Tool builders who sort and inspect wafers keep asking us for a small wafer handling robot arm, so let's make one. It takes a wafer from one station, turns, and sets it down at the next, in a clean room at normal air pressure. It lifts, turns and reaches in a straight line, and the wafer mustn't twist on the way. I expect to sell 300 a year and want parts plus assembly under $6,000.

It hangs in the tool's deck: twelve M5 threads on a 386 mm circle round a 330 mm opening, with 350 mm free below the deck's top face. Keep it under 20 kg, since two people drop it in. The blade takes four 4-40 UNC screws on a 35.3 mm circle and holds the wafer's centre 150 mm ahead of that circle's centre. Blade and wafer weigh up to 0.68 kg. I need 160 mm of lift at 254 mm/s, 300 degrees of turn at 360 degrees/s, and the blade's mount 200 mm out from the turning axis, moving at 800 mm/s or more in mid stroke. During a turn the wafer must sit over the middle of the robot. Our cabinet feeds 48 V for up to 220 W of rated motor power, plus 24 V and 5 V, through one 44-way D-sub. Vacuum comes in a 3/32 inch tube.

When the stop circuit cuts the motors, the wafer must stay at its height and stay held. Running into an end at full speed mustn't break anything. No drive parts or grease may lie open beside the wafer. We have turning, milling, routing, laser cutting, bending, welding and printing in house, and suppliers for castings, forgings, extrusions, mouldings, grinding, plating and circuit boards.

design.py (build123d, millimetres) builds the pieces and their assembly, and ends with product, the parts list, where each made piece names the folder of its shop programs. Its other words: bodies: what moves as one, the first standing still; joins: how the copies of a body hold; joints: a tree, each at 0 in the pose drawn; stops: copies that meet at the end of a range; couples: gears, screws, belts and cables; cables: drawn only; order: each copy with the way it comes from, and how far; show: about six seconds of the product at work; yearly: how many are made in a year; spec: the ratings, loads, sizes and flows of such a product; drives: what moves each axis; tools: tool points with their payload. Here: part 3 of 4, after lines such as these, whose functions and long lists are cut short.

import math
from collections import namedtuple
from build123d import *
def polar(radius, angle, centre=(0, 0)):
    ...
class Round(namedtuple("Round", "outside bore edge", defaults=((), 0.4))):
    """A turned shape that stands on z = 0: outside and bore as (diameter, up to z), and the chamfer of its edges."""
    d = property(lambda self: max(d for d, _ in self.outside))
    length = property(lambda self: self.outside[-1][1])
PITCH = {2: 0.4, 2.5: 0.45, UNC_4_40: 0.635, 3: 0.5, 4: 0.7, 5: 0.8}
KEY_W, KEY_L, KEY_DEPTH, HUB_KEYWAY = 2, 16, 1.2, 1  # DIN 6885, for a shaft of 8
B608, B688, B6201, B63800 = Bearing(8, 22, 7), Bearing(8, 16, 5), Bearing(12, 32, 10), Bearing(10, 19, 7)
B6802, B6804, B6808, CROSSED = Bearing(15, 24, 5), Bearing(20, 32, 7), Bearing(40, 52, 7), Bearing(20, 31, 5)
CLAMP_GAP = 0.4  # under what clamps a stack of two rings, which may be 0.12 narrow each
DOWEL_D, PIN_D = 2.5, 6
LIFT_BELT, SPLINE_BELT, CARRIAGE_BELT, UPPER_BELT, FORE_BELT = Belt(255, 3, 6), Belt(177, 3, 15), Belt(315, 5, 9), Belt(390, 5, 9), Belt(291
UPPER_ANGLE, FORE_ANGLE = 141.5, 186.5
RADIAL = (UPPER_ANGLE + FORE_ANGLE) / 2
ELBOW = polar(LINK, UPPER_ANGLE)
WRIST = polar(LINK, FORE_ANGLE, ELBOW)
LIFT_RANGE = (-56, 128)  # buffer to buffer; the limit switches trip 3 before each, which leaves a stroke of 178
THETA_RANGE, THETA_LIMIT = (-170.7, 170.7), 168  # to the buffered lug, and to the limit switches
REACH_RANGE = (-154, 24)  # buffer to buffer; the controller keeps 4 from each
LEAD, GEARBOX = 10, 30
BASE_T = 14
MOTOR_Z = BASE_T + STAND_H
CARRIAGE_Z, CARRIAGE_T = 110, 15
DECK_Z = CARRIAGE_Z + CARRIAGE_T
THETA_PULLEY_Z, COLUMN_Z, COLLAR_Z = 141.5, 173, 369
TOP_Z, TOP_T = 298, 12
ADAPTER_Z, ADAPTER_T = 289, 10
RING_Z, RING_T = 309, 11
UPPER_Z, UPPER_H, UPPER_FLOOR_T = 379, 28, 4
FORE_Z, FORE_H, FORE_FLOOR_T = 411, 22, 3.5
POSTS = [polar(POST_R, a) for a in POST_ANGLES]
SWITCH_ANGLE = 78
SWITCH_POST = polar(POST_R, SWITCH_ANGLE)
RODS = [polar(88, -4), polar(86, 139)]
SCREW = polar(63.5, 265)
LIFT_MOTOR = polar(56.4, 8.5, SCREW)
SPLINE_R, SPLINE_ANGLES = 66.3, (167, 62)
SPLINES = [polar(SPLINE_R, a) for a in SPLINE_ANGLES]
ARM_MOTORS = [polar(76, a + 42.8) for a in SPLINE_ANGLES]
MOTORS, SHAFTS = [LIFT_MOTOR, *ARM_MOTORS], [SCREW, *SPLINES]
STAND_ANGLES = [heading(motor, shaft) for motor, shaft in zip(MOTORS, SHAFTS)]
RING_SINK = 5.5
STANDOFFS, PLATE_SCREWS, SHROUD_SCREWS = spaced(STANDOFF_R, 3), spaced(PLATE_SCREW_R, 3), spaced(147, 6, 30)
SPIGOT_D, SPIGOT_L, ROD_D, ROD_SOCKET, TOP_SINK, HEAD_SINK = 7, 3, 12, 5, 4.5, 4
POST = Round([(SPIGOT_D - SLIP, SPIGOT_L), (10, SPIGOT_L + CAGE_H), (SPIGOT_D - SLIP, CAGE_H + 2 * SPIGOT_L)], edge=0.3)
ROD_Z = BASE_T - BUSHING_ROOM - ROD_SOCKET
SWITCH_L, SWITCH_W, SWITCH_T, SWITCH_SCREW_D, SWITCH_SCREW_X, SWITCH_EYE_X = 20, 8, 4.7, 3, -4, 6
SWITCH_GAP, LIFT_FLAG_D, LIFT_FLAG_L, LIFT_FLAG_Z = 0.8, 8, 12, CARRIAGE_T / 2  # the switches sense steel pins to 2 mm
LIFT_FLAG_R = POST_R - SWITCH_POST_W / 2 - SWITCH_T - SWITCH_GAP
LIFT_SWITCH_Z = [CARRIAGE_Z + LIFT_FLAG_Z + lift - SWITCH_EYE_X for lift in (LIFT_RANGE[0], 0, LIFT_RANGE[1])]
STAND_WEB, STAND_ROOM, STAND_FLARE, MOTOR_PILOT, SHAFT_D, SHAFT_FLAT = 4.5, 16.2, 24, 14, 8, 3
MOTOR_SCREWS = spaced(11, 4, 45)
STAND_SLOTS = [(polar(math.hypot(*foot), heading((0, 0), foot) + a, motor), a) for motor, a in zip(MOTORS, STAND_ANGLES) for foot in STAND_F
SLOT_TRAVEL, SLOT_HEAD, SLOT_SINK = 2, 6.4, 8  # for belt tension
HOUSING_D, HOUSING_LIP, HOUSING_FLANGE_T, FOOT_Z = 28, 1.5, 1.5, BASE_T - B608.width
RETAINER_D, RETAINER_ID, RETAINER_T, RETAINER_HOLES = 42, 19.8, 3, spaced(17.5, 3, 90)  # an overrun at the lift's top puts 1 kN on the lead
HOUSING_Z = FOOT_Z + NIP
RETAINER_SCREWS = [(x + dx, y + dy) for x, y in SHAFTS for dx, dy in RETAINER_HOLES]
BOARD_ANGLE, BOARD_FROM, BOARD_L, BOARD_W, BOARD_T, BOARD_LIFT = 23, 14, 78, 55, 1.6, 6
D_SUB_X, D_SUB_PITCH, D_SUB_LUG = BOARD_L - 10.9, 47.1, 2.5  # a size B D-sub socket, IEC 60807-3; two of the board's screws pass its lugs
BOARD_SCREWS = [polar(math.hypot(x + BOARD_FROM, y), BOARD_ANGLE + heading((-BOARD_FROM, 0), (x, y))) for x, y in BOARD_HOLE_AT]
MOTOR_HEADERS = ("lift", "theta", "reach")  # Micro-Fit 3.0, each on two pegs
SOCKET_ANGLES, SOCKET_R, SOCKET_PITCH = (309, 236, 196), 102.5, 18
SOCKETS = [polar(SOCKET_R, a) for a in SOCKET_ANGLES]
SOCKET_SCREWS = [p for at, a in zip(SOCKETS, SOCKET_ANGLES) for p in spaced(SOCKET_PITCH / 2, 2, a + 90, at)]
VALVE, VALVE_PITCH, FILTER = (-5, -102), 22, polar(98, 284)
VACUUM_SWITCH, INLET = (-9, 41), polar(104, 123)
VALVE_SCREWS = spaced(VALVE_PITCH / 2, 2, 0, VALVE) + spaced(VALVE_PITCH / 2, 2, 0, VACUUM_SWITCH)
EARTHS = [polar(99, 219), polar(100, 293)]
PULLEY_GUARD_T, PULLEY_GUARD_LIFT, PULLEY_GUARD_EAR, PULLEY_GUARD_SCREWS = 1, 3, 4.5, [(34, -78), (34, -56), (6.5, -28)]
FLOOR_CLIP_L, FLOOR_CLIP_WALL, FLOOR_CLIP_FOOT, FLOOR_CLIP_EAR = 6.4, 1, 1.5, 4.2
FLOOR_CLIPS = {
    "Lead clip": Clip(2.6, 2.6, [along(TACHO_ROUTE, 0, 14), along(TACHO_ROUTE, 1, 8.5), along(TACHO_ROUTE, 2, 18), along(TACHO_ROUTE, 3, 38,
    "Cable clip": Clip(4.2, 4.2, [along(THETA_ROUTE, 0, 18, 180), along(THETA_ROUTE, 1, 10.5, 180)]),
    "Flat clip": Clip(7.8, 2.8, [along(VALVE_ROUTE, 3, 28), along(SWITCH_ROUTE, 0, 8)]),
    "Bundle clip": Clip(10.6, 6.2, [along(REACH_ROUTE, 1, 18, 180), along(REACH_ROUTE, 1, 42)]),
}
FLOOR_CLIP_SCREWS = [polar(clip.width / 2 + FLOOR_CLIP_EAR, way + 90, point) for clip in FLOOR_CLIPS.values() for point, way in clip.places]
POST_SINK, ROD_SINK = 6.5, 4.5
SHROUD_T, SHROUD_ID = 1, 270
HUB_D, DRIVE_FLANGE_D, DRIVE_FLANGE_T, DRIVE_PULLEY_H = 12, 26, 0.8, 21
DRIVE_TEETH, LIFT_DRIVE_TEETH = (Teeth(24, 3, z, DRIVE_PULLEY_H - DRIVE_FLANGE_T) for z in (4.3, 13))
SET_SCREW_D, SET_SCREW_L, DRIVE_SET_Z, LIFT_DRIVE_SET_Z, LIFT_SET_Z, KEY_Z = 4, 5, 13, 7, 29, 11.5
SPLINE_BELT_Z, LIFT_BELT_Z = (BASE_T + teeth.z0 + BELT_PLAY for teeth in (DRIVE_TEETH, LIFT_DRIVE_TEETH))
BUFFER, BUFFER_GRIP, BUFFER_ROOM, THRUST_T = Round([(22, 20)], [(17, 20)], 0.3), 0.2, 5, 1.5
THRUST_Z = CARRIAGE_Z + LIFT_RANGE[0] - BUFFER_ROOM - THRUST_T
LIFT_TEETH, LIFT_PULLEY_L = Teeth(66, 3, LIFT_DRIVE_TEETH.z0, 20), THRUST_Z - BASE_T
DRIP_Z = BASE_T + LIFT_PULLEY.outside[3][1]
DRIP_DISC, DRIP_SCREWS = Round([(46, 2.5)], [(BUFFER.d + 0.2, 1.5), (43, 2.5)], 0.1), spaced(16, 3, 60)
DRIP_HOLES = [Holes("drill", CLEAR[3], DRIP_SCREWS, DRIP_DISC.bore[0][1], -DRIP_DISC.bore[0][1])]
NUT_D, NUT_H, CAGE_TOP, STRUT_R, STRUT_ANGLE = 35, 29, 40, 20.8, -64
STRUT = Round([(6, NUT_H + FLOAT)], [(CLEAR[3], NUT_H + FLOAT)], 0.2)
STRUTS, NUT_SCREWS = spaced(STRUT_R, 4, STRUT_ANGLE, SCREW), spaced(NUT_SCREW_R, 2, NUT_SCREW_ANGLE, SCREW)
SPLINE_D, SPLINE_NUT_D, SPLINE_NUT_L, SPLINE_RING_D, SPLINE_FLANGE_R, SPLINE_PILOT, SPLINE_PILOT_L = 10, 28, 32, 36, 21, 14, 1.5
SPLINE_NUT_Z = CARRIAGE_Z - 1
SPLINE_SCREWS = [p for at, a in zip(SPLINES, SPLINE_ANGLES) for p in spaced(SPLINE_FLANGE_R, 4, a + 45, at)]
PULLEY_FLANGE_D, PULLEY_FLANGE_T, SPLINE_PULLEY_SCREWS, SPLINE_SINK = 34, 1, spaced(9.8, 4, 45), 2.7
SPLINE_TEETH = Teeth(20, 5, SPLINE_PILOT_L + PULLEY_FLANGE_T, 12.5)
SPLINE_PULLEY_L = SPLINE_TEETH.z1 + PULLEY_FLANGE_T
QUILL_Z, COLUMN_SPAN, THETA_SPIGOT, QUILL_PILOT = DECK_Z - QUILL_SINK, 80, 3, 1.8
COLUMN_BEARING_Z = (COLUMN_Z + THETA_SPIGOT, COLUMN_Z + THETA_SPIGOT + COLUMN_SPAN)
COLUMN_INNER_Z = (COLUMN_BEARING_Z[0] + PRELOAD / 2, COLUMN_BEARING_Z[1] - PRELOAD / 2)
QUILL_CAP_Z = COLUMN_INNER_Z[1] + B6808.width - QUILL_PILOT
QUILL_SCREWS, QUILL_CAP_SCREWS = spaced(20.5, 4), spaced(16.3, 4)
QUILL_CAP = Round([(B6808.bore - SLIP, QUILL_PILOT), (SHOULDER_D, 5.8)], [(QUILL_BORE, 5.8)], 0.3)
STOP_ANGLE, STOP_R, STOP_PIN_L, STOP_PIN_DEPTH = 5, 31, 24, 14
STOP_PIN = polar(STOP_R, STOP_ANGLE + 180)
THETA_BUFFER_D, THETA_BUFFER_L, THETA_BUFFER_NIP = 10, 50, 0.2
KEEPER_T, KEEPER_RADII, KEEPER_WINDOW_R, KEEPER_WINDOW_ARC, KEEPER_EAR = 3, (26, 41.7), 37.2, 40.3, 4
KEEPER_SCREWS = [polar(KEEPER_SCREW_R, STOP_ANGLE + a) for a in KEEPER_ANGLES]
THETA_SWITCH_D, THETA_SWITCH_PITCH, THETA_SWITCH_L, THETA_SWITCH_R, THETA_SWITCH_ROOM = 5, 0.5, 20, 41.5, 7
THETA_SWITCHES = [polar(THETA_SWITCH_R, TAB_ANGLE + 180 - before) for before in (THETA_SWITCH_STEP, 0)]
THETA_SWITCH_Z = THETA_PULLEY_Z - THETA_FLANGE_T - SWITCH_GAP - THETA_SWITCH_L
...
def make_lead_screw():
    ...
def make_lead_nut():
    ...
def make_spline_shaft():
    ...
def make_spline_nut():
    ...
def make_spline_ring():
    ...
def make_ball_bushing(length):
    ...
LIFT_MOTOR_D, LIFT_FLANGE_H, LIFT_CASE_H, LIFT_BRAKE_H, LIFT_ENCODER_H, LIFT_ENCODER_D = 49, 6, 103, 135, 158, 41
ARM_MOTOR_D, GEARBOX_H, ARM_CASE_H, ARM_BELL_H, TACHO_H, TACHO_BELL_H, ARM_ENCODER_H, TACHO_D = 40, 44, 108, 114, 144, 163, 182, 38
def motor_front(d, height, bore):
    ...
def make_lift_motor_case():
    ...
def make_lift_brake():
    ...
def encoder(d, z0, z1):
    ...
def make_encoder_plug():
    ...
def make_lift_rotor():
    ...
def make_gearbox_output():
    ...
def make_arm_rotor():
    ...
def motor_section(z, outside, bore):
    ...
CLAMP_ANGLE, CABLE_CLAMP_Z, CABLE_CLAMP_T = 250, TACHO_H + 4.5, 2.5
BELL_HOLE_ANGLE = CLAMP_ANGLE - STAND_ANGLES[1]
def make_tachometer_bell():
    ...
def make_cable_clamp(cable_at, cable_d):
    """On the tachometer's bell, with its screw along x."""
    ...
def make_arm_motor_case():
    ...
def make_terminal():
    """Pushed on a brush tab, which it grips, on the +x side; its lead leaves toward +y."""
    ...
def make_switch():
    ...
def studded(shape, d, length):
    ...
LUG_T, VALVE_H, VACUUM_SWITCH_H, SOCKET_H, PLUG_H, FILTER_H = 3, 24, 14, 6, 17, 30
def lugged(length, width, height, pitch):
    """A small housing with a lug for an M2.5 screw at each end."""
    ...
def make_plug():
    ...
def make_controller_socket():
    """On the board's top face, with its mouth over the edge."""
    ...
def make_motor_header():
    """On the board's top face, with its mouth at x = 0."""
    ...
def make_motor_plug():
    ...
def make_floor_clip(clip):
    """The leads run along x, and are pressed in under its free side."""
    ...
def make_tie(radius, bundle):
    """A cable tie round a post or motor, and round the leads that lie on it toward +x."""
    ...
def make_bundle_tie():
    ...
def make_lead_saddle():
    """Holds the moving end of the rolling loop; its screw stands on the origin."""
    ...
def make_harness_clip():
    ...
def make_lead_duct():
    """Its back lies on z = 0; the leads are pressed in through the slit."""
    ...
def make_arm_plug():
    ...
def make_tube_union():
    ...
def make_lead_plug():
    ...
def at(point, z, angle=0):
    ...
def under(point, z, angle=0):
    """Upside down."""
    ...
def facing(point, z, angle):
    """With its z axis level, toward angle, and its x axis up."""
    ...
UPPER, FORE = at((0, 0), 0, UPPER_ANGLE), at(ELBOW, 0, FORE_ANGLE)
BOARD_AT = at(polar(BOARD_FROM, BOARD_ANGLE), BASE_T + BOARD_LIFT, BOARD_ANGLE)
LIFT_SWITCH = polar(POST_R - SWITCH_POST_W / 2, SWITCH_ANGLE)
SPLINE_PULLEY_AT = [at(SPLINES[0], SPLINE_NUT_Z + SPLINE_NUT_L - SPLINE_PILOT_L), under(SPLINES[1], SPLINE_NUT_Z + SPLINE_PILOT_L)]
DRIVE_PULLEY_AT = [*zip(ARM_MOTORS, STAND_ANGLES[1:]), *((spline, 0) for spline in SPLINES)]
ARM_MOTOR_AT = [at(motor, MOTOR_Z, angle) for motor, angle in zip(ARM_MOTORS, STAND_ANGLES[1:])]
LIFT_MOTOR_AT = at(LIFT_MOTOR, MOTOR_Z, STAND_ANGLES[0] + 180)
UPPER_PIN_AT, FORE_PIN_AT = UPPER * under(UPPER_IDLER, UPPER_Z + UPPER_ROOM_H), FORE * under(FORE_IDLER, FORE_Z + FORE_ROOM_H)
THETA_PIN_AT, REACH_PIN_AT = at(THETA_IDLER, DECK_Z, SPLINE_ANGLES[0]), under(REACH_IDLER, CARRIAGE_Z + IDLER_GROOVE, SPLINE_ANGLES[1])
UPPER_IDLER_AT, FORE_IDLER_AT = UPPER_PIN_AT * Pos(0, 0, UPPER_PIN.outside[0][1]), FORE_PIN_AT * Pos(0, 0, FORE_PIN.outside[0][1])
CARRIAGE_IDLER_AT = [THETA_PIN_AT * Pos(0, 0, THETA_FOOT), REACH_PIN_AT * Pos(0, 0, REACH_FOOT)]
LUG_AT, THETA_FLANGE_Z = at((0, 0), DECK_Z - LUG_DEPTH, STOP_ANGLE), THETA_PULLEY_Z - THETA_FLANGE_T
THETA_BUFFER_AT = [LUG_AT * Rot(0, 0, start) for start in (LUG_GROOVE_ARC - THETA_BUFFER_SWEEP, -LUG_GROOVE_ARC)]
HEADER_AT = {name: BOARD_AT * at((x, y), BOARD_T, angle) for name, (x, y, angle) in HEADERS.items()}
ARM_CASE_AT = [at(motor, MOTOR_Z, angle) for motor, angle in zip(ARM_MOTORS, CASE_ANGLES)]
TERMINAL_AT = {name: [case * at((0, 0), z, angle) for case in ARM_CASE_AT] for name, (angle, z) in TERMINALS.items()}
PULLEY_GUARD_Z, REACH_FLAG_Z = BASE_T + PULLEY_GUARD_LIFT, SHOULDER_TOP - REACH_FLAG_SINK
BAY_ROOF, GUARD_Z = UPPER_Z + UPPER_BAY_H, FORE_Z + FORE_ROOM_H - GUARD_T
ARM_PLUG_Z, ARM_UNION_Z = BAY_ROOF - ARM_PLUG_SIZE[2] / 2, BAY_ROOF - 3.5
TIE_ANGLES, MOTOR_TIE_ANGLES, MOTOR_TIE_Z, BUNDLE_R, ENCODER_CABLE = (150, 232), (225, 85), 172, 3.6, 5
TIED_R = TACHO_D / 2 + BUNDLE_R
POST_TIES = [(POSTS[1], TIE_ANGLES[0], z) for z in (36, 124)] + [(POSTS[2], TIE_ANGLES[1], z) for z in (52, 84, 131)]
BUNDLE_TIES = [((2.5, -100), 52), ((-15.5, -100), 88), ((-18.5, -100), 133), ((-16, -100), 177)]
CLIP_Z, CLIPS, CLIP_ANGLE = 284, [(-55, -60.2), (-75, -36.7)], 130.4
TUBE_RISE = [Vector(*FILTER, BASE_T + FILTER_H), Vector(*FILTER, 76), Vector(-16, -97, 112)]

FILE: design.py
UNION_AT = [Location(Plane(a + (b - a) * share, z_dir=b - a)) for (a, b), share in zip(zip(TUBE_RISE, TUBE_RISE[1:]), (0.7, 0.65))]
UNION_AT += [UPPER * facing(ARM_UNION, ARM_UNION_Z, 0)]
SENSOR_PLUG, EARTH_PLUG = (-213, 35, 425), (-241, 57, 388)

# Screws: standard, thread, length, places. All are stainless A2-70 and set with medium threadlocker.
SCREWS = {
    "Post screw": ("ISO4762", 4, 12, [under(p, POST_SINK) for p in POSTS] + [at(p, TOP_Z + TOP_T - TOP_SINK) for p in POSTS]),
    "Switch post screw": ("ISO4762", 4, 16, [under(SWITCH_POST, POST_SINK), at(SWITCH_POST, TOP_Z + TOP_T - TOP_SINK)]),
    "Rod screw": ("ISO4762", 4, 12, [under(p, ROD_SINK) for p in RODS]),
    "Plate screw": ("ISO10642", 5, 20, [at(p, TOP_Z + TOP_T) for p in PLATE_SCREWS]),
    "Ring screw": ("ISO4762", 5, 25, [at(p, RING_Z + RING_T - RING_SINK) for p in STANDOFFS]),
    "Shroud screw": ("ISO7380", 3, 8, [under(p, ADAPTER_Z - SHROUD_T) for p in SHROUD_SCREWS]),
    "Retainer screw": ("ISO7380", 3, 10, [under(p, FOOT_Z - RETAINER_T) for p in RETAINER_SCREWS]),
    "Pulley guard screw": ("ISO7380", 3, 10, [at(p, PULLEY_GUARD_Z + PULLEY_GUARD_T) for p in PULLEY_GUARD_SCREWS]),
    "Clip screw": ("ISO7380", 3, 8, [at(p, BASE_T + FLOOR_CLIP_FOOT) for p in FLOOR_CLIP_SCREWS]),
    "Stand screw": ("ISO4762", 3, 12, [under(p, SLOT_SINK) for p, _ in STAND_SLOTS]),
    "Motor screw": ("ISO10642", 3, 10, [at(m, 0, a) * under(p, MOTOR_Z - STAND_WEB) for m, a in zip(MOTORS, STAND_ANGLES) for p in MOTOR_SCREWS]),
    "Journal screw": ("ISO7380", 4, 10, [under(p, FOOT_Z - 1) for p in SHAFTS]),
    "Set screw": ("ISO4026", SET_SCREW_D, SET_SCREW_L, [
        facing(polar(SHAFT_FLAT + SET_SCREW_L, a, p), BASE_T + z, a)
        for p, a, z in [(LIFT_MOTOR, STAND_ANGLES[0], LIFT_DRIVE_SET_Z), *((p, a, DRIVE_SET_Z) for p, a in DRIVE_PULLEY_AT), (SCREW, 0, LIFT_SET_Z)]
    ]),
    "Board screw": ("ISO7380", 3, 12, [at(p, BASE_T + BOARD_LIFT + BOARD_T) for p in BOARD_SCREWS[:2]]),
    "Socket screw": ("ISO7380", 3, 16, [at(p, BASE_T + BOARD_LIFT + BOARD_T + D_SUB_LUG) for p in BOARD_SCREWS[2:]]),
    "Lug screw": ("ISO4762", 2.5, 8, [at(p, BASE_T + LUG_T) for p in SOCKET_SCREWS + VALVE_SCREWS]),
    "Earth screw": ("ISO7380", 3, 6, [at(p, BASE_T + 0.8) for p in EARTHS]),
    "Switch screw": ("ISO10642", SWITCH_SCREW_D, 10, [facing(polar(-SWITCH_T, SWITCH_ANGLE, LIFT_SWITCH), z + SWITCH_SCREW_X, SWITCH_ANGLE + 180) for z in LIFT_SWITCH_Z]),
    "Reach switch screw": ("ISO10642", SWITCH_SCREW_D, 8, [UPPER * under(REACH_SWITCH_SCREW, SHOULDER_TOP + REACH_SWITCH_GAP)]),
    "Cable clamp screw": ("ISO7380", 3, 6, [facing(polar(TACHO_D / 2 + CABLE_CLAMP_T, CLAMP_ANGLE, ARM_MOTORS[0]), MOTOR_Z + CABLE_CLAMP_Z, CLAMP_ANGLE)]),
    "Keeper screw": ("ISO4762", 3, 10, [at(p, DECK_Z + KEEPER_T) for p in KEEPER_SCREWS]),
    "Theta flange screw": ("ISO7380", 3, 6, [under(p, THETA_FLANGE_Z) for p in THETA_FLANGE_SCREWS]),
    "Bushing screw": ("ISO4762", 4, 20, [at(p, BUSHING_SCREW_Z) for p in BUSHING_SCREWS]),
    "Spline screw": ("ISO4762", 3, 10, [at(p, DECK_Z + 4) for p in SPLINE_SCREWS]),
    "Spline pulley screw": ("ISO4762", 2.5, 16, [place * at(p, SPLINE_PULLEY_L - SPLINE_SINK) for place in SPLINE_PULLEY_AT for p in SPLINE_PULLEY_SCREWS]),
    "Nut screw": ("ISO4762", 3, 35, [at(p, DECK_Z + NUT_H) for p in NUT_SCREWS]),
    "Cage screw": ("ISO4762", 3, 50, [under(p, CARRIAGE_Z) for p in STRUTS]),
    "Quill screw": ("ISO4762", 4, 12, [under(p, CARRIAGE_Z + QUILL_HEAD) for p in QUILL_SCREWS]),
    "Quill cap screw": ("ISO4762", 3, 12, [at(p, QUILL_CAP_Z + QUILL_CAP.length) for p in QUILL_CAP_SCREWS]),
    "Theta screw": ("ISO4762", 4, 20, [under(p, THETA_PULLEY_Z + THETA_SINK) for p in THETA_SCREWS]),
    "Collar screw": ("ISO4762", 3, 12, [at(p, SHOULDER_Z - COLLAR_SINK) for p in COLLAR_SCREWS]),
    "Shoulder screw": ("ISO4762", 3, 12, [at(p, SHOULDER_TOP - SHOULDER_SINK) for p in SHOULDER_SCREWS]),
    "Flag screw": ("ISO10642", 2, 6, [at(p, REACH_FLAG_Z + REACH_FLAG_T) for p in REACH_FLAG_SCREWS]),
    "Reach screw": ("ISO4762", 3, 10, [UPPER * under(p, REACH_PULLEY_Z + REACH_SINK) for p in SHAFT_SCREWS]),
    "Arm screw": ("ISO10642", 3, 12, [UPPER * at(p, UPPER_Z + UPPER_H) for p in SHAFT_SCREWS]),
    "Upper floor screw": ("ISO4762", 2.5, 8, [UPPER * under(p, UPPER_Z + FLOOR_SINK) for p in UPPER_SCREWS + COVER_SCREWS]),
    "Nose screw": ("ISO4762", 2, 8, [UPPER * under(p, UPPER_Z + TIP_SINK) for p in NOSE_SCREWS]),
    "Spindle screw": ("ISO10642", 3, 6, [UPPER * under(p, UPPER_Z) for p in FOOT_SCREWS]),
    "Upper idler screw": ("ISO4762", 4, 12, [UPPER_PIN_AT * Pos(-THROW, 0, UPPER_PIN.length - UPPER_PIN_SINK)]),
    "Idler screw": ("ISO7380", 3, 12, [FORE_PIN_AT * Pos(-THROW, 0, FORE_PIN.length)]),
    "Theta idler screw": ("ISO4762", 4, 35, [at(THETA_PIVOT, DECK_Z + THETA_PIN.length)]),
    "Carriage idler screw": ("ISO4762", 4, 20, [at(REACH_IDLER, DECK_Z)]),
    "Saddle screw": ("ISO10642", 3, 8, [under(SADDLE, CARRIAGE_Z - SADDLE_T)]),
    "Drip screw": ("ISO7380", 3, 6, [at(SCREW, DRIP_Z) * at(p, DRIP_HOLES[0].z) for p in DRIP_SCREWS]),
    "Clamp screw": ("ISO4762", 2, 6, [FORE * at(p, CLAMP_Z + CLAMP_T) for p in CLAMP_SCREWS]),
    "Hub screw": ("ISO4762", 2.5, 10, [FORE * under(p, FORE_Z - HUB_FLANGE + FLOOR_SINK) for p in HUB_SCREWS]),
    "Guard screw": ("ISO7380", 2.5, 6, [FORE * under(p, GUARD_Z) for p in GUARD_SCREWS]),
    "Fore floor screw": ("ISO4762", 2, 6, [FORE * under(p, FORE_Z + TIP_SINK) for p in FORE_SCREWS]),
    "Wrist screw": ("ISO7380", 3, 8, [at(WRIST, 0, RADIAL) * at(p, TOOL_Z - TRIM_SINK) for p in WRIST_SCREWS]),
}


def copies(shape, places):
    return [place * shape for place in places]


def floor_clips(name):
    return copies(make_floor_clip(FLOOR_CLIPS[name]), [at(point, BASE_T, way) for point, way in FLOOR_CLIPS[name].places])


def screws(name):
    return copies(make_screw(*SCREWS[name][:3]), SCREWS[name][3])


if __name__ == "__main__":
    foot_bearing, head_bearing, idler_bearing, carriage_idler = make_bearing(B608), make_bearing(B688), make_bearing(B63800), make_bearing(B6201)
    column_bearing, reach_bearing, elbow_bearing, wrist_bearing = make_bearing(B6808), make_bearing(B6804), make_bearing(B6802), make_bearing(CROSSED)
    upper_idler = make_bearing(FLANGED_IDLER, IDLER_FLANGE_D)
    foot_at, head_at = [at(p, FOOT_Z) for p in SHAFTS], [at(p, HEAD_Z) for p in SHAFTS]
    reach_at, socket_at = [Pos(0, 0, QUILL_Z), Pos(0, 0, TOP_BEARING_Z)], [at(p, BASE_T, a + 90) for p, a in zip(SOCKETS, SOCKET_ANGLES)]
    drive_r, drive_at = DRIVE_TEETH.d / 2, [at(p, BASE_T, a) for p, a in DRIVE_PULLEY_AT]
    spline_belt = make_belt(SPLINE_BELT, [((0, 0), drive_r), ((math.dist(ARM_MOTORS[0], SPLINES[0]), 0), drive_r)])
    carriage_belt = make_belt(CARRIAGE_BELT, [((0, 0), THETA_TEETH.d / 2), back_idler(CARRIAGE_IDLER, B6201, CARRIAGE_BELT), ((SPLINE_R, 0), SPLINE_TEETH.d / 2)])
    upper_belt = make_belt(UPPER_BELT, [((0, 0), SHOULDER_TEETH.d / 2), (FAR_END[0], HUB_TEETH.d / 2), back_idler(UPPER_IDLER, FLANGED_IDLER, UPPER_BELT)])
    fore_belt = make_belt(FORE_BELT, [((0, 0), SPINDLE_TEETH.d / 2), (FAR_END[0], WRIST_TEETH.d / 2), back_idler(FORE_IDLER, B63800, FORE_BELT)])
    switch_at = [facing(LIFT_SWITCH, z, SWITCH_ANGLE + 180) for z in LIFT_SWITCH_Z] + [UPPER * under(REACH_SWITCH, UPPER_Z + SWITCH_BAY_H, 180)]
    dowel_at = [UPPER * at(p, UPPER_Z + UPPER_FLOOR_T - 3) for p in UPPER_DOWELS] + [FORE * at(p, FORE_Z - 3) for p in FORE_DOWELS]
    shaft_dowel_at = [UPPER * at(p, REACH_SHAFT_Z + z) for z in (SHAFT_DOWEL_DEPTH - SHAFT_DOWEL_L, REACH_L - SHAFT_DOWEL_DEPTH) for p in SHAFT_DOWELS]
    cable_clamp = make_cable_clamp(polar(TIED_R, MOTOR_TIE_ANGLES[0] - CLAMP_ANGLE), ENCODER_CABLE)
    assembly = Compound(children=[
        Pos() * make_base_plate(),  # Base plate-1
        *copies(make_post(), [at(p, BASE_T - SPIGOT_L) for p in POSTS]),  # Post
        at(SWITCH_POST, BASE_T, SWITCH_ANGLE) * make_switch_post(),  # Switch post-1
        *copies(make_guide_rod(), [at(p, ROD_Z) for p in RODS]),  # Guide rod
        Pos(0, 0, TOP_Z) * make_top_plate(),  # Top plate-1
        Pos(0, 0, ADAPTER_Z) * make_adapter_ring(),  # Adapter ring-1
        *copies(make_ring_standoff(), [at(p, ADAPTER_Z + ADAPTER_T) for p in STANDOFFS]),  # Ring standoff
        Pos(0, 0, RING_Z) * make_mounting_ring(),  # Mounting ring-1
        Pos() * make_shroud(),  # Shroud-1
        foot_at[0] * foot_bearing[0],  # Thrust bearing inner-1
        foot_at[0] * foot_bearing[1],  # Thrust bearing outer-1
        *copies(foot_bearing[0], foot_at[1:]),  # Foot bearing inner
        *copies(foot_bearing[1], foot_at[1:]),  # Foot bearing outer
        *copies(head_bearing[0], head_at),  # Head bearing inner
        *copies(head_bearing[1], head_at),  # Head bearing outer
        *copies(make_bearing_housing(), [at(p, HOUSING_Z) for p in SHAFTS]),  # Bearing housing
        *copies(make_bearing_retainer(), [at(p, FOOT_Z - RETAINER_T) for p in SHAFTS]),  # Bearing retainer
        *copies(make_tube(12, 4.3, 1, 0.1), [at(p, FOOT_Z - 1) for p in SHAFTS]),  # Journal washer
        *copies(make_motor_stand(), [at(p, BASE_T, a) for p, a in zip(MOTORS, STAND_ANGLES)]),  # Motor stand
        LIFT_MOTOR_AT * motor_front(LIFT_MOTOR_D, LIFT_FLANGE_H, 0),  # Lift motor flange-1
        LIFT_MOTOR_AT * make_lift_motor_case(),  # Lift motor case-1
        LIFT_MOTOR_AT * make_lift_brake(),  # Lift brake-1
        LIFT_MOTOR_AT * encoder(LIFT_ENCODER_D, LIFT_BRAKE_H, LIFT_ENCODER_H),  # Lift encoder-1
        LIFT_MOTOR_AT * Rot(0, 0, -35) * make_encoder_plug(),  # Lift encoder plug-1
        at(LIFT_MOTOR, MOTOR_Z, STAND_ANGLES[0]) * make_lift_rotor(),  # Lift rotor-1
        *copies(motor_front(ARM_MOTOR_D, GEARBOX_H, 30), ARM_MOTOR_AT),  # Gearbox case
        *copies(make_gearbox_output(), ARM_MOTOR_AT),  # Gearbox output
        *copies(make_arm_motor_case(), ARM_CASE_AT),  # Arm motor case
        *copies(motor_section(ARM_CASE_H, [(ARM_MOTOR_D, ARM_BELL_H)], [(5.1, ARM_BELL_H)]), ARM_MOTOR_AT),  # Arm motor bell
        *copies(motor_section(ARM_BELL_H, [(TACHO_D, TACHO_H)], [(23, TACHO_H)]), ARM_MOTOR_AT),  # Tachometer
        *copies(make_tachometer_bell(), ARM_MOTOR_AT),  # Tachometer bell
        *copies(encoder(36, TACHO_BELL_H, ARM_ENCODER_H), ARM_MOTOR_AT),  # Arm encoder
        *copies(make_arm_rotor(), ARM_MOTOR_AT),  # Arm rotor
        at(LIFT_MOTOR, BASE_T, STAND_ANGLES[0]) * make_drive_pulley(LIFT_DRIVE_TEETH, 18, LIFT_DRIVE_SET_Z, keyed=False),  # Lift drive pulley-1
        *copies(make_drive_pulley(DRIVE_TEETH, HUB_D, DRIVE_SET_Z, keyed=True), drive_at),  # Drive pulley
        *copies(make_key(), drive_at),  # Key
        Pos(0, 0, LIFT_BELT_Z) * make_belt(LIFT_BELT, [(SCREW, LIFT_TEETH.d / 2), (LIFT_MOTOR, drive_r)]),  # Lift belt-1
        *copies(spline_belt, [at(p, SPLINE_BELT_Z, a) for p, a in DRIVE_PULLEY_AT[:2]]),  # Spline belt
        at(SCREW, JOURNAL_Z) * make_lead_screw(),  # Lead screw-1
        at(SCREW, BASE_T) * make_lift_pulley(),  # Lift pulley-1
        at(SCREW, DRIP_Z) * make_drip_disc(),  # Drip disc-1
        at(SCREW, THRUST_Z) * make_tube(BUFFER.d, 12.2, THRUST_T),  # Thrust washer-1
        *copies(make_spline_shaft(), [at(p, JOURNAL_Z) for p in SPLINES]),  # Spline shaft
        BOARD_AT * make_interface_board(),  # Interface board-1
        BOARD_AT * Pos(0, 0, BOARD_T) * make_controller_socket(),  # Controller socket-1
        *copies(make_tube(6, 3.2, BOARD_LIFT), [at(p, BASE_T) for p in BOARD_SCREWS]),  # Board spacer
        *copies(make_motor_header(), [HEADER_AT[name] for name in MOTOR_HEADERS]),  # Motor header
        *copies(make_motor_plug(), [HEADER_AT[name] for name in MOTOR_HEADERS]),  # Motor plug
        Pos(0, 0, PULLEY_GUARD_Z) * make_pulley_guard(),  # Pulley guard-1
        *copies(make_tube(6, 3.2, PULLEY_GUARD_LIFT), [at(p, BASE_T) for p in PULLEY_GUARD_SCREWS]),  # Guard spacer
        *floor_clips("Lead clip"),  # Lead clip
        *floor_clips("Cable clip"),  # Cable clip
        *floor_clips("Flat clip"),  # Flat clip
        *floor_clips("Bundle clip"),  # Bundle clip
        *copies(lugged(12, 10, SOCKET_H, SOCKET_PITCH), socket_at),  # Socket
        *copies(make_plug(), socket_at),  # Plug
        at(VALVE, BASE_T) * lugged(16, 10, VALVE_H, VALVE_PITCH),  # Vacuum valve-1
        at(VACUUM_SWITCH, BASE_T) * lugged(16, 10, VACUUM_SWITCH_H, VALVE_PITCH),  # Vacuum switch-1
        at(FILTER, BASE_T) * studded(Round([(12, 3), (17, 19), (7, FILTER_H)], edge=1.5), 5, 5),  # Vacuum filter-1
        at(INLET, BASE_T) * studded(Round([(8, 9), (7, 16)], edge=0.5), 3, 5),  # Vacuum inlet-1
        *copies(make_tube(8, 3.2, 0.8, 0.1), [at(p, BASE_T) for p in EARTHS]),  # Earth tag
        *copies(make_switch(), switch_at),  # Proximity switch
        *copies(make_tie(POST.d / 2, BUNDLE_R), [at(p, z, a) for p, a, z in POST_TIES]),  # Post tie
        *copies(make_tie(TACHO_D / 2, BUNDLE_R), [at(p, MOTOR_TIE_Z, a) for p, a in zip(ARM_MOTORS, MOTOR_TIE_ANGLES)]),  # Motor tie
        *copies(make_bundle_tie(), [at(p, z) for p, z in BUNDLE_TIES]),  # Bundle tie
        at(ARM_MOTORS[0], MOTOR_Z + CABLE_CLAMP_Z, CLAMP_ANGLE) * cable_clamp,  # Cable clamp-1
        *copies(make_terminal(), TERMINAL_AT["Blue terminal"]),  # Blue terminal
        *copies(make_terminal(), TERMINAL_AT["Red terminal"]),  # Red terminal
        *copies(make_tube_union(), UNION_AT),  # Tube union
        *copies(make_harness_clip(), [at(p, CLIP_Z, CLIP_ANGLE) for p in CLIPS]),  # Harness clip
        Pos(0, 0, CARRIAGE_Z) * make_carriage(),  # Carriage-1
        *copies(make_ball_bushing(BUSHING_L), [at(p, DECK_Z) for p in RODS]),  # Ball bushing
        *copies(make_ball_bushing(UPPER_BUSHING_L), [under(p, BUSHING_SCREW_Z) for p in RODS]),  # Upper bushing
        at(SCREW, DECK_Z) * make_lead_nut(),  # Lead nut-1
        *copies(make_cage_strut(), [at(p, DECK_Z) for p in STRUTS]),  # Cage strut
        at(SCREW, DECK_Z + STRUT.length) * make_nut_cap(),  # Nut cap-1
        *copies(turned(BUFFER), [at(SCREW, DECK_Z - BUFFER.length), at(SCREW, DECK_Z + NUT_H)]),  # Buffer
        facing(polar(LIFT_FLAG_R - LIFT_FLAG_L, SWITCH_ANGLE), CARRIAGE_Z + LIFT_FLAG_Z, SWITCH_ANGLE) * make_pin(LIFT_FLAG_D, LIFT_FLAG_L),  # Lift flag-1
        under(SADDLE, CARRIAGE_Z) * make_lead_saddle(),  # Lead saddle-1
        LUG_AT * make_stop_lug(),  # Stop lug-1
        *copies(make_theta_buffer(), THETA_BUFFER_AT),  # Theta buffer
        at((0, 0), DECK_Z, STOP_ANGLE) * make_stop_keeper(),  # Stop keeper-1
        *copies(make_tube(THETA_SWITCH_D, 0, THETA_SWITCH_L), [at(p, THETA_SWITCH_Z) for p in THETA_SWITCHES]),  # Theta switch
        *copies(make_thin_nut(THETA_SWITCH_D, 8, 2.5), [at(p, DECK_Z) for p in THETA_SWITCHES]),  # Switch nut
        *copies(make_spline_ring(), [at(p, CARRIAGE_Z, a) for p, a in zip(SPLINES, SPLINE_ANGLES)]),  # Spline ring
        *copies(make_spline_nut(), [at(p, SPLINE_NUT_Z) for p in SPLINES]),  # Spline nut
        *copies(make_spline_pulley(), SPLINE_PULLEY_AT),  # Spline pulley
        *copies(make_pulley_flange(), [place * Pos(0, 0, SPLINE_PILOT_L) for place in SPLINE_PULLEY_AT]),  # Pulley flange
        *copies(carriage_belt, [at((0, 0), z, a) for z, a in zip(CARRIAGE_BELT_Z, SPLINE_ANGLES)]),  # Carriage belt

        THETA_PIN_AT * make_theta_idler_pin(),  # Theta idler pin-1
        REACH_PIN_AT * make_reach_idler_pin(),  # Reach idler pin-1
        *copies(carriage_idler[0], CARRIAGE_IDLER_AT),  # Carriage idler inner
        *copies(carriage_idler[1], CARRIAGE_IDLER_AT),  # Carriage idler outer
        Pos(0, 0, QUILL_Z) * make_quill(),  # Quill-1
        Pos(0, 0, QUILL_CAP_Z) * make_quill_cap(),  # Quill cap-1
        Pos(0, 0, COLUMN_INNER_Z[0] + B6808.width) * make_inner_spacer(),  # Inner spacer-1
        Pos(0, 0, COLUMN_BEARING_Z[0] + B6808.width) * make_outer_spacer(),  # Outer spacer-1
        *copies(column_bearing[0], [Pos(0, 0, z) for z in COLUMN_INNER_Z]),  # Column bearing inner
        *copies(column_bearing[1], [Pos(0, 0, z) for z in COLUMN_BEARING_Z]),  # Column bearing outer
        Pos(0, 0, COLUMN_Z) * make_column(),  # Column-1
        Pos(0, 0, THETA_PULLEY_Z) * make_theta_pulley(),  # Theta pulley-1
        Pos(0, 0, THETA_FLANGE_Z) * make_theta_flange(),  # Theta flange-1
        at(STOP_PIN, THETA_PULLEY_Z + STOP_PIN_DEPTH - STOP_PIN_L) * make_pin(PIN_D, STOP_PIN_L),  # Stop pin-1
        at(THETA_DOWEL, COLUMN_Z - CLAMP_GAP - THETA_DOWEL_DEPTH) * make_pin(THETA_DOWEL_D, THETA_DOWEL_L),  # Theta dowel-1
        at(CAP_DOWEL, COLLAR_Z - CAP_DOWEL_DEPTH) * make_pin(CAP_DOWEL_D, CAP_DOWEL_L),  # Cap dowel-1
        Pos(0, 0, COLLAR_Z - CAP_SPIGOT) * make_column_cap(),  # Column cap-1
        Pos(0, 0, SHOULDER_Z) * make_shoulder_pulley(),  # Shoulder pulley-1
        Pos(0, 0, REACH_FLAG_Z) * make_reach_flag(),  # Reach flag-1
        *copies(turned(REACH_BUFFER), [at(polar(GROOVE_R, a), SHOULDER_TOP - GROOVE_DEPTH) for a in GROOVE_ENDS]),  # Reach buffer
        *copies(reach_bearing[0], reach_at),  # Reach bearing inner
        *copies(reach_bearing[1], reach_at),  # Reach bearing outer
        UPPER * Pos(0, 0, REACH_SHAFT_Z) * make_reach_shaft(),  # Reach shaft-1
        UPPER * Pos(0, 0, REACH_PULLEY_Z) * make_reach_pulley(),  # Reach pulley-1
        *copies(make_pin(SHAFT_DOWEL_D, SHAFT_DOWEL_L), shaft_dowel_at),  # Shaft dowel
        UPPER * Pos(0, 0, UPPER_Z) * make_upper_arm(),  # Upper arm-1
        UPPER * Pos(0, 0, UPPER_Z) * make_upper_arm_floor(),  # Upper arm floor-1
        UPPER * Pos(0, 0, UPPER_Z) * make_upper_arm_cover(),  # Upper arm cover-1
        UPPER * at(ACCESS, UPPER_Z) * make_tube(ACCESS_D + PLUG_GRIP, 0, UPPER_FLOOR_T, 0.5),  # Access plug-1
        UPPER * at(REACH_STOP, UPPER_Z + UPPER_ROOM_H + REACH_PIN_DEPTH - REACH_PIN_L) * make_pin(PIN_D, REACH_PIN_L),  # Reach pin-1
        UPPER * Pos(0, 0, BAY_ROOF) * make_lead_duct(),  # Lead duct-1
        UPPER * at(ARM_PLUG, ARM_PLUG_Z) * make_arm_plug(),  # Arm plug-1
        UPPER * Pos(0, 0, UPPER_BELT_Z) * upper_belt,  # Upper belt-1
        UPPER_PIN_AT * make_upper_idler_pin(),  # Upper idler pin-1
        UPPER_IDLER_AT * upper_idler[0],  # Upper idler inner-1
        UPPER_IDLER_AT * upper_idler[1],  # Upper idler outer-1
        at(ELBOW, SPINDLE_Z, UPPER_ANGLE) * make_elbow_spindle(),  # Elbow spindle-1
        at(ELBOW, LOCK_NUT_Z) * make_lock_nut(),  # Lock nut-1
        *copies(elbow_bearing[0], [at(ELBOW, z) for z in ELBOW_INNER_Z]),  # Elbow bearing inner
        *copies(elbow_bearing[1], [at(ELBOW, z) for z in ELBOW_BEARING_Z]),  # Elbow bearing outer
        at(ELBOW, ELBOW_BEARING_Z[0] + B6802.width) * make_elbow_spacer(),  # Elbow spacer-1
        at(ELBOW, ELBOW_INNER_Z[0] + B6802.width) * make_spindle_spacer(),  # Spindle spacer-1
        FORE * Pos(0, 0, HUB_Z) * make_elbow_hub(),  # Elbow hub-1
        FORE * Pos(0, 0, CLAMP_Z) * make_clamp_ring(),  # Clamp ring-1
        FORE * Pos(0, 0, FORE_Z) * make_forearm(),  # Forearm-1
        FORE * Pos(0, 0, FORE_Z) * make_forearm_floor(),  # Forearm floor-1
        FORE * Pos(0, 0, GUARD_Z) * make_lead_guard(),  # Lead guard-1
        FORE * Pos(0, 0, FORE_BELT_Z) * fore_belt,  # Fore belt-1
        FORE_PIN_AT * make_fore_idler_pin(),  # Fore idler pin-1
        FORE_IDLER_AT * idler_bearing[0],  # Idler inner-1
        FORE_IDLER_AT * idler_bearing[1],  # Idler outer-1
        *copies(make_pin(DOWEL_D, 6), dowel_at),  # Dowel
        at(WRIST, WRIST_BEARING_Z) * wrist_bearing[0],  # Wrist bearing inner-1
        at(WRIST, WRIST_BEARING_Z) * wrist_bearing[1],  # Wrist bearing outer-1
        at(WRIST, WRIST_PULLEY_Z, RADIAL) * make_wrist_pulley(),  # Wrist pulley-1
        at(WRIST, WRIST_BEARING_Z - WRIST_COLLAR_L) * make_wrist_collar(),  # Wrist collar-1
        at(WRIST, FLANGE_Z, RADIAL) * make_wrist_flange(),  # Wrist flange-1
        Pos(0, 0, REACH_SHAFT_Z - REACH_SLEEVE_L) * make_sleeve(REACH_PULLEY.bore[1][0], REACH_SLEEVE_L, 9.8, 6),  # Reach sleeve-1
        at(ELBOW, SPINDLE_Z + SPINDLE.length - ELBOW_SLEEVE_L) * make_sleeve(SPINDLE.bore[0][0], ELBOW_SLEEVE_L, 8.4, 1.5),  # Elbow sleeve-1
        at(WRIST, WRIST_PULLEY_Z) * make_sleeve(FLANGE.bore[0][0], WRIST_SLEEVE_L, 8, 0.4),  # Wrist sleeve-1
        Pos(SENSOR_PLUG) * make_lead_plug(),  # Sensor plug-1
        Pos(EARTH_PLUG) * Rot(0, 0, 90) * make_lead_plug(),  # Earth plug-1
        *screws("Post screw"),  # Post screw
        *screws("Switch post screw"),  # Switch post screw
        *screws("Rod screw"),  # Rod screw
        *screws("Plate screw"),  # Plate screw
        *screws("Ring screw"),  # Ring screw
        *screws("Shroud screw"),  # Shroud screw
        *screws("Retainer screw"),  # Retainer screw
        *screws("Pulley guard screw"),  # Pulley guard screw
        *screws("Clip screw"),  # Clip screw
        *screws("Stand screw"),  # Stand screw
        *screws("Motor screw"),  # Motor screw
        *screws("Journal screw"),  # Journal screw
        *screws("Set screw"),  # Set screw
        *screws("Board screw"),  # Board screw
        *screws("Socket screw"),  # Socket screw
        *screws("Lug screw"),  # Lug screw
        *screws("Earth screw"),  # Earth screw
        *screws("Switch screw"),  # Switch screw
        *screws("Reach switch screw"),  # Reach switch screw
        *screws("Cable clamp screw"),  # Cable clamp screw
        *screws("Keeper screw"),  # Keeper screw
        *screws("Theta flange screw"),  # Theta flange screw
        *screws("Bushing screw"),  # Bushing screw
        *screws("Spline screw"),  # Spline screw
        *screws("Spline pulley screw"),  # Spline pulley screw
        *screws("Nut screw"),  # Nut screw
        *screws("Cage screw"),  # Cage screw
        *screws("Quill screw"),  # Quill screw
        *screws("Quill cap screw"),  # Quill cap screw
        *screws("Theta screw"),  # Theta screw
        *screws("Collar screw"),  # Collar screw
        *screws("Shoulder screw"),  # Shoulder screw
        *screws("Flag screw"),  # Flag screw
        *screws("Reach screw"),  # Reach screw
        *screws("Arm screw"),  # Arm screw
        *screws("Upper floor screw"),  # Upper floor screw
        *screws("Nose screw"),  # Nose screw
        *screws("Spindle screw"),  # Spindle screw
        *screws("Upper idler screw"),  # Upper idler screw
        *screws("Idler screw"),  # Idler screw
        *screws("Theta idler screw"),  # Theta idler screw
        *screws("Carriage idler screw"),  # Carriage idler screw
        *screws("Saddle screw"),  # Saddle screw
        *screws("Drip screw"),  # Drip screw
        *screws("Clamp screw"),  # Clamp screw
        *screws("Hub screw"),  # Hub screw
        *screws("Guard screw"),  # Guard screw
        *screws("Fore floor screw"),  # Fore floor screw
        *screws("Wrist screw"),  # Wrist screw
    ])


# ======== The product


def named(piece, *numbers):
    """Copies of a piece by their numbers; all of them, for a screw without numbers."""
    return [f"{piece}-{k}" for k in numbers or range(1, len(SCREWS[piece][3]) + 1)]


def one(*pieces, number=1):
    return [f"{piece}-{number}" for piece in pieces]


def made(name, material, finish):
    return {name: {"folder": name.lower().replace(" ", "_"), "material": material, "finish": finish}}


def bought(name, finish, grams, material="steel", threads=()):
    return {"bought": name, "finish": finish, "grams": grams, "material": material, **({"threads": list(threads)} if threads else {})}


def thread(d, point, z0, z1, male=False, pitch=None):
    return {"male": male, "d": d, "pitch": pitch or PITCH[d], "from": [*point, z0], "to": [*point, z1]}


def timing_belt(size, grams):
    return bought(f"timing belt {size.length}-{size.pitch}GT-{size.width}", AMBER, grams, "TPU")


def side_thread(d, z, r0, r1, angle=0):
    return {"male": False, "d": d, "pitch": PITCH[d], "from": [*polar(r0, angle), z], "to": [*polar(r1, angle), z]}


def put(names, way, travel=40):
    return {"put": names, "from": list(way), "travel": travel}


def round_corner(names, rise, angle, travel=150):
    """In from the side at angle, rise above its place, and then straight to it."""
    return put(names, (*polar(1, angle), 0), travel) | {"path": [[0, 0, rise], [*polar(travel, angle), 0]]}


def wound(name):
    """An endless belt, laid on slack."""
    return {"put": [name], "in_place": "wound"}


def hinge(name, on, moves, point, z, limits=None):
    return {"name": name, "type": "hinge", "on": on, "moves": moves, "at": [*point, z], "axis": [0, 0, 1], **({"range": list(limits)} if limits else {})}


def belted(follows, drive, wheel, driver, belt, ratio):
    return {"follows": follows, "drive": drive, "between": [wheel, driver], "belt": belt, "ratio": ratio}


ALUMINIUM, STAINLESS = "aluminium 6061-T6", "stainless steel 304"
BLACK, GOLD, HARD, AMBER, BRIGHT = "#17171a anodised aluminium", "#b08a2e anodised aluminium", "#8a867c anodised aluminium", "#a8741f plastic", "stainless steel"
LIFT_SERVO = "DC servo motor 48 V 90 W with 24 V spring-applied brake and 1000-line encoder"
ARM_SERVO = "DC servo motor 48 V 60 W with strain wave gearbox 30:1, tachometer and 1000-line encoder"
LEAD_SET, SPLINE_SET = "lead screw 12 x 10 with preloaded bronze nut and machined ends", "rotary ball spline 10 with support bearing and machined ends"
CONNECTOR = "keyed 10-way connector, 2 mm pitch, 4.7 A, plug and screw-down socket"
MICRO_FIT = "Micro-Fit 3.0 connector, 10-way, 5 A: right-angle header 43045-1000 and plug 43025-1000"
FLANGED = "flanged smooth idler pulley 32 for a belt of 9, with ball bearings, bore 15"
THRUST_BEARING = "angular contact ball bearing 708, 8 x 22 x 7, 15 degrees, static rating 1.1 kN or more"
BUFFER_FINISH = "#d8d2c0 plastic"
MOTOR_THREADS = [thread(3, p, 0, 7) for p in MOTOR_SCREWS]
UP, DOWN, IDLER_WAYS, OVER_MOTORS = (0, 0, 1), (0, 0, -1), (90, 30), 110

PIECES = {}
for finish, names in {
    BLACK: ["Mounting ring", "Adapter ring", "Ring standoff", "Top plate", "Column cap", "Upper arm", "Upper arm floor", "Upper arm cover", "Elbow hub", "Forearm", "Forearm floor"],
    GOLD: ["Lift pulley", "Theta pulley", "Reach pulley"],
    HARD: ["Spline pulley", "Shoulder pulley", "Wrist pulley", "Wrist collar"],
    "aluminium": ["Base plate", "Shroud", "Bearing housing", "Switch post", "Motor stand", "Carriage", "Nut cap", "Cage strut", "Quill", "Quill cap", "Inner spacer", "Outer spacer", "Elbow spacer", "Spindle spacer"],
}.items():
    for name in names:
        PIECES |= made(name, ALUMINIUM, finish)
for name in ["Column", "Reach shaft", "Bearing retainer", "Pulley guard", "Pulley flange", "Stop keeper", "Clamp ring", "Lead guard"]:
    PIECES |= made(name, STAINLESS, BRIGHT)
for name in ["Post", "Elbow spindle", "Theta idler pin", "Reach idler pin", "Upper idler pin", "Fore idler pin", "Wrist flange"]:
    PIECES |= made(name, "stainless steel 303", BRIGHT)
PIECES |= made("Guide rod", "hardened shaft steel", "steel") | made("Drip disc", "acetal (POM)", "dark grey plastic") | made("Interface board", "FR4", "green plastic")
PIECES |= made("Lock nut", "brass C360", "brass") | made("Stop lug", "aluminium 7075-T6", "aluminium")
PIECES |= made("Theta flange", "stainless steel 430", BRIGHT) | made("Reach flag", "stainless steel 430", BRIGHT)
PIECES |= {name: bought(f"screw-down spring clip M3 for leads, {clip.width} x {clip.height}", "white plastic", 0.3, "PA6") for name, clip in FLOOR_CLIPS.items()}
PIECES["Lock nut"]["threads"] = [thread(B6802.bore, (0, 0), 0, LOCK_NUT_H, pitch=LOCK_PITCH)]
PIECES["Elbow spindle"]["threads"] = [thread(B6802.bore, (0, 0), RELIEF[2], SPINDLE_TEETH.z0, True, LOCK_PITCH)]
PIECES |= {name: {"bought": f"{standard} M{d}x{length}", "finish": BRIGHT} for name, (standard, d, length, _) in SCREWS.items()}
for name, size in {"Foot bearing": 608, "Head bearing": 688, "Reach bearing": 6804, "Elbow bearing": 6802, "Carriage idler": 6201}.items():
    PIECES |= {f"{name} {ring}": {"bought": f"BEARING {size}"} for ring in ("inner", "outer")}
PIECES |= {
    "Thrust bearing inner": bought(THRUST_BEARING, "steel", 4),
    "Thrust bearing outer": bought(THRUST_BEARING, "steel", 8),
    "Column bearing inner": bought("ball bearing 6808-ZZ 40 x 52 x 7", "steel", 11),
    "Column bearing outer": bought("ball bearing 6808-ZZ 40 x 52 x 7", "steel", 22),
    "Idler inner": bought("ball bearing 63800-ZZ 10 x 19 x 7", "steel", 2.5),
    "Idler outer": bought("ball bearing 63800-ZZ 10 x 19 x 7", "steel", 5),
    "Upper idler inner": bought(FLANGED, "steel", 10),
    "Upper idler outer": bought(FLANGED, "aluminium", 20, "aluminium"),
    "Wrist bearing inner": bought("crossed roller bearing 20 x 31 x 5", "steel", 4),
    "Wrist bearing outer": bought("crossed roller bearing 20 x 31 x 5", "steel", 11),
    "Lift motor flange": bought(LIFT_SERVO, "aluminium", 35, "aluminium", MOTOR_THREADS),
    "Lift motor case": bought(LIFT_SERVO, "black paint", 560),
    "Lift brake": bought(LIFT_SERVO, "aluminium", 170),
    "Lift encoder": bought(LIFT_SERVO, "#1c3f94 plastic", 30, "PC"),
    "Lift encoder plug": bought(LIFT_SERVO, "black plastic", 3, "PA6"),
    "Lift rotor": bought(LIFT_SERVO, "steel", 300),
    "Gearbox case": bought(ARM_SERVO, "black paint", 170, threads=MOTOR_THREADS),
    "Gearbox output": bought(ARM_SERVO, "steel", 55),
    "Arm motor case": bought(ARM_SERVO, "black paint", 270),
    "Arm motor bell": bought(ARM_SERVO, "aluminium", 20, "aluminium"),
    "Tachometer": bought(ARM_SERVO, "black paint", 90),
    "Tachometer bell": bought(ARM_SERVO, "aluminium", 35, "aluminium", [side_thread(3, CABLE_CLAMP_Z, TACHO_D / 2, TACHO_D / 2 - 6, BELL_HOLE_ANGLE)]),
    "Arm encoder": bought(ARM_SERVO, "#b9d3e6 plastic", 20, "PC"),
    "Arm rotor": bought(ARM_SERVO, "steel", 170),
    "Lead screw": bought(LEAD_SET, BRIGHT, 205, "stainless steel", [thread(4, (0, 0), 0, 11)]),
    "Lead nut": bought(LEAD_SET, "#b5722c paint", 210, "bronze"),
    "Spline shaft": bought(SPLINE_SET, "steel", 170, threads=[thread(4, (0, 0), 0, 11)]),
    "Spline nut": bought(SPLINE_SET, "steel", 95, threads=[thread(2.5, p, z, z + depth) for p in SPLINE_PULLEY_SCREWS for z, depth in ((0, 8), (SPLINE_NUT_L, -8))]),
    "Spline ring": bought(SPLINE_SET, "steel", 75),
    "Ball bushing": bought("flanged linear ball bushing LMH12LUU", "steel", 95),
    "Upper bushing": bought("flanged linear ball bushing LMH12UU", "steel", 70),
    "Drive pulley": bought("timing pulley 24-3GT-15, bore 8 with keyway, flanged", "aluminium", 16, "aluminium", [side_thread(SET_SCREW_D, DRIVE_SET_Z, SHAFT_D / 2, DRIVE_TEETH.d / 2)]),
    "Lift drive pulley": bought("timing pulley 24-3GT-6, bore 8, flanged, with hub", "aluminium", 14, "aluminium", [side_thread(SET_SCREW_D, LIFT_DRIVE_SET_Z, SHAFT_D / 2, 9)]),
    "Key": bought(f"parallel key DIN 6885 A {KEY_W} x {KEY_W} x {KEY_L}", "steel", 0.5),
    "Lift belt": timing_belt(LIFT_BELT, 4),
    "Spline belt": timing_belt(SPLINE_BELT, 7),
    "Carriage belt": timing_belt(CARRIAGE_BELT, 11),
    "Upper belt": timing_belt(UPPER_BELT, 14),
    "Fore belt": timing_belt(FORE_BELT, 4),
    "Journal washer": bought("large washer ISO 7093 M4", "steel", 1),
    "Thrust washer": bought("steel-backed thrust washer 12.2 x 22 x 1.5, with a sliding face", "steel", 3),
    "Buffer": bought("polyurethane tube buffer 22 x 17 x 20, 90 Shore A", BUFFER_FINISH, 3.7, "TPU"),
    "Theta buffer": bought(f"polyurethane round cord {THETA_BUFFER_D}, 90 Shore A, cut to {THETA_BUFFER_L}", BUFFER_FINISH, 4.7, "TPU"),
    "Reach buffer": bought("polyurethane buffer 10 x 6, 90 Shore A", BUFFER_FINISH, 0.6, "TPU"),
    "Stop pin": bought(f"hardened dowel pin ISO 8734 {PIN_D} x {STOP_PIN_L}", "steel", 5.3),
    "Reach pin": {"bought": f"ISO2338 {PIN_D}x{REACH_PIN_L}"},
    "Shaft dowel": {"bought": f"ISO2338 {SHAFT_DOWEL_D}x{SHAFT_DOWEL_L}"},
    "Theta dowel": {"bought": f"ISO2338 {THETA_DOWEL_D}x{THETA_DOWEL_L}"},
    "Cap dowel": {"bought": f"ISO2338 {CAP_DOWEL_D}x{CAP_DOWEL_L}"},
    "Lift flag": {"bought": f"ISO2338 {LIFT_FLAG_D}x{LIFT_FLAG_L}"},
    "Dowel": {"bought": "ISO2338 2.5x6"},
    "Controller socket": bought("D-sub socket, 44-way high density, right-angle, 3 A a pin", "steel", 14, "PBT"),
    "Board spacer": bought("spacer 3.2 x 6 x 6", "white plastic", 0.2, "PA6"),
    "Guard spacer": bought("spacer 3.2 x 6 x 3", "white plastic", 0.1, "PA6"),
    "Motor header": bought(MICRO_FIT, "black plastic", 1.8, "PA6"),
    "Motor plug": bought(MICRO_FIT, "black plastic", 1.5, "PA6"),
    "Blue terminal": bought("insulated push-on flag terminal 2.8", "#2c4f94 plastic", 0.5, "PA6"),
    "Red terminal": bought("insulated push-on flag terminal 2.8", "#b3202c plastic", 0.5, "PA6"),
    "Socket": bought(CONNECTOR, "white plastic", 2, "PA6"),
    "Plug": bought(CONNECTOR, "#2c4f94 plastic", 2, "PA6"),
    "Vacuum valve": bought("3/2 solenoid valve 24 V 1 W for vacuum, with a gauge port on its outlet", "aluminium", 14, "aluminium"),
    "Vacuum switch": bought("vacuum switch 24 V, 0 to -100 kPa", "black plastic", 6, "PBT"),
    "Vacuum filter": bought("vacuum filter 5 um with M5 stud", "white plastic", 5, "PP", [thread(5, (0, 0), 0, -5, True)]),
    "Vacuum inlet": bought("push-in elbow union for 3/32 inch tube, with M3 mounting stud", "brass", 4, "brass", [thread(3, (0, 0), 0, -5, True)]),
    "Lead saddle": bought("screw-down tie saddle M3, with its tie", "white plastic", 0.6, "PA6"),
    "Earth tag": bought("ring terminal M3", "blackened steel", 0.3, "copper"),
    "Proximity switch": bought("flat inductive proximity switch 24 V NPN, 2 mm on steel", "#20306a plastic", 3, "PBT"),
    "Theta switch": bought("inductive proximity switch M5 x 0.5, 24 V NPN, 1.5 mm on steel", BRIGHT, 2, "stainless steel", [thread(THETA_SWITCH_D, (0, 0), 0, THETA_SWITCH_L, True, THETA_SWITCH_PITCH)]),
    "Switch nut": {"bought": f"ISO4035 M{THETA_SWITCH_D}x{THETA_SWITCH_PITCH}", "finish": BRIGHT},
    "Post tie": bought("cable tie 3 x 100", "white plastic", 0.3, "PA6"),
    "Bundle tie": bought("cable tie 4 x 100", "white plastic", 0.3, "PA6"),
    "Harness clip": bought("self-adhesive cable clip", "white plastic", 0.8, "PA6"),
    "Cable clamp": bought("screw-down cable clamp for 5", "white plastic", 0.6, "PA6"),
    "Tube union": bought("miniature tube union for vacuum", "white plastic", 0.2, "PP"),
    "Lead duct": bought("self-adhesive slit cable duct 8 x 6.5, cut to length", "white plastic", 0.5, "PVC"),
    "Arm plug": bought("keyed in-line connector, 5-way, on an adhesive pad", "#27509a plastic", 0.8, "PA6"),
    "Access plug": bought("EPDM blanking plug for a hole of 5", "black rubber", 0.1, "rubber EPDM"),
    "Reach sleeve": bought("flanged PTFE bush 9 x 8", "white plastic", 0.5, "PTFE"),
    "Elbow sleeve": bought("flanged PTFE bush 7 x 6, cut to length", "white plastic", 0.7, "PTFE"),
    "Wrist sleeve": bought("flanged PTFE bush 7 x 6, cut to length", "white plastic", 0.4, "PTFE"),
    "Sensor plug": bought("keyed in-line connector, 3-way", "#27509a plastic", 0.4, "PA6"),
    "Earth plug": bought("keyed plug, 1-way", "#63c7a0 plastic", 0.4, "PA6"),
    "Motor tie": bought("cable tie 3 x 200", "white plastic", 0.6, "PA6"),
}

BODIES = {
    "frame": ["Base plate-1"],
    "carriage": [
        *one("Carriage", "Lead nut", "Nut cap", "Quill", "Quill cap", "Inner spacer", "Reach bearing outer", "Lift flag", "Lead saddle", "Stop lug", "Stop keeper", "Theta idler pin", "Reach idler pin"),
        *(name for piece in ("Ball bushing", "Upper bushing", "Spline ring", "Carriage belt", "Carriage idler inner", "Column bearing inner", "Buffer", "Theta buffer", "Theta switch", "Switch nut") for name in named(piece, 1, 2)),
        *named("Cage strut", 1, 2, 3, 4),
        *(name for piece in ("Bushing screw", "Spline screw", "Nut screw", "Cage screw", "Quill screw", "Quill cap screw", "Theta idler screw", "Carriage idler screw", "Saddle screw", "Keeper screw") for name in named(piece)),
    ],
    "column": [
        *one("Column", "Theta pulley", "Theta flange", "Stop pin", "Theta dowel", "Cap dowel", "Outer spacer", "Column cap", "Shoulder pulley", "Reach flag"), "Reach bearing outer-2",
        *named("Column bearing outer", 1, 2), *named("Reach buffer", 1, 2), *named("Theta screw"), *named("Theta flange screw"), *named("Collar screw"), *named("Shoulder screw"), *named("Flag screw"),
    ],
    "upper arm": [
        *one("Upper arm", "Upper arm floor", "Upper arm cover", "Access plug", "Reach shaft", "Reach pulley", "Reach pin", "Upper belt", "Upper idler pin", "Upper idler inner"),
        *one("Elbow spindle", "Spindle spacer", "Lock nut", "Reach sleeve", "Elbow sleeve", "Lead duct", "Arm plug"), "Tube union-3", "Proximity switch-4",
        *named("Reach bearing inner", 1, 2), *named("Elbow bearing inner", 1, 2), *named("Dowel", 1, 2), *named("Shaft dowel", 1, 2, 3, 4),
        *(name for piece in ("Reach screw", "Arm screw", "Upper floor screw", "Nose screw", "Spindle screw", "Upper idler screw", "Reach switch screw") for name in named(piece)),
    ],
    "forearm": [
        *one("Forearm", "Forearm floor", "Lead guard", "Elbow hub", "Elbow spacer", "Clamp ring", "Fore belt", "Fore idler pin", "Idler inner", "Wrist bearing outer", "Sensor plug", "Earth plug"),
        *named("Elbow bearing outer", 1, 2), *named("Dowel", 3, 4),
        *(name for piece in ("Hub screw", "Clamp screw", "Guard screw", "Idler screw", "Fore floor screw") for name in named(piece)),
    ],
    "hand": [*one("Wrist flange", "Wrist pulley", "Wrist collar", "Wrist bearing inner", "Wrist sleeve"), *named("Wrist screw")],
    "lead screw": [*one("Lead screw", "Lift pulley", "Drip disc", "Thrust washer", "Thrust bearing inner", "Head bearing inner", "Journal washer", "Journal screw"), "Set screw-6", *named("Drip screw")],
    "lift rotor": one("Lift rotor", "Lift drive pulley", "Set screw"),
    "upper idler": ["Upper idler outer-1"],
    "fore idler": ["Idler outer-1"],
    "theta idler": ["Carriage idler outer-1"],
    "reach idler": ["Carriage idler outer-2"],
}
JOINTS = [
    {"name": "lift", "type": "slide", "on": "frame", "moves": "carriage", "at": [*RODS[0], DECK_Z], "axis": [0, 0, 1], "range": list(LIFT_RANGE)},
    hinge("theta", "carriage", "column", (0, 0), COLUMN_BEARING_Z[0], THETA_RANGE),
    hinge("reach", "column", "upper arm", (0, 0), TOP_BEARING_Z, REACH_RANGE),
    hinge("elbow", "upper arm", "forearm", ELBOW, ELBOW_BEARING_Z[1], sorted(-2 * a for a in REACH_RANGE)),
    hinge("wrist", "forearm", "hand", WRIST, WRIST_BEARING_Z, REACH_RANGE),
    hinge("lead screw", "frame", "lead screw", SCREW, BASE_T),
    hinge("lift rotor", "frame", "lift rotor", LIFT_MOTOR, MOTOR_Z),
    hinge("theta idler", "carriage", "theta idler", THETA_IDLER, CARRIAGE_BELT_Z[0]),
    hinge("reach idler", "carriage", "reach idler", REACH_IDLER, CARRIAGE_BELT_Z[1]),
    hinge("upper idler", "upper arm", "upper idler", tuple(UPPER_IDLER_AT.position)[:2], UPPER_BELT_Z),
    hinge("fore idler", "forearm", "fore idler", tuple(FORE_IDLER_AT.position)[:2], FORE_BELT_Z),
]
COUPLES = [
    {"follows": "lead screw", "drive": "lift", "ratio": -360 / LEAD, "between": ["Lead screw-1", "Lead nut-1"], "unit": True},
    belted("lift rotor", "lead screw", "Lift drive pulley-1", "Lift pulley-1", "Lift belt-1", LIFT_TEETH.count / LIFT_DRIVE_TEETH.count),
    belted("elbow", "reach", "Elbow hub-1", "Shoulder pulley-1", "Upper belt-1", -SHOULDER_TEETH.count / HUB_TEETH.count),
    belted("wrist", "elbow", "Wrist pulley-1", "Elbow spindle-1", "Fore belt-1", -SPINDLE_TEETH.count / WRIST_TEETH.count),
]
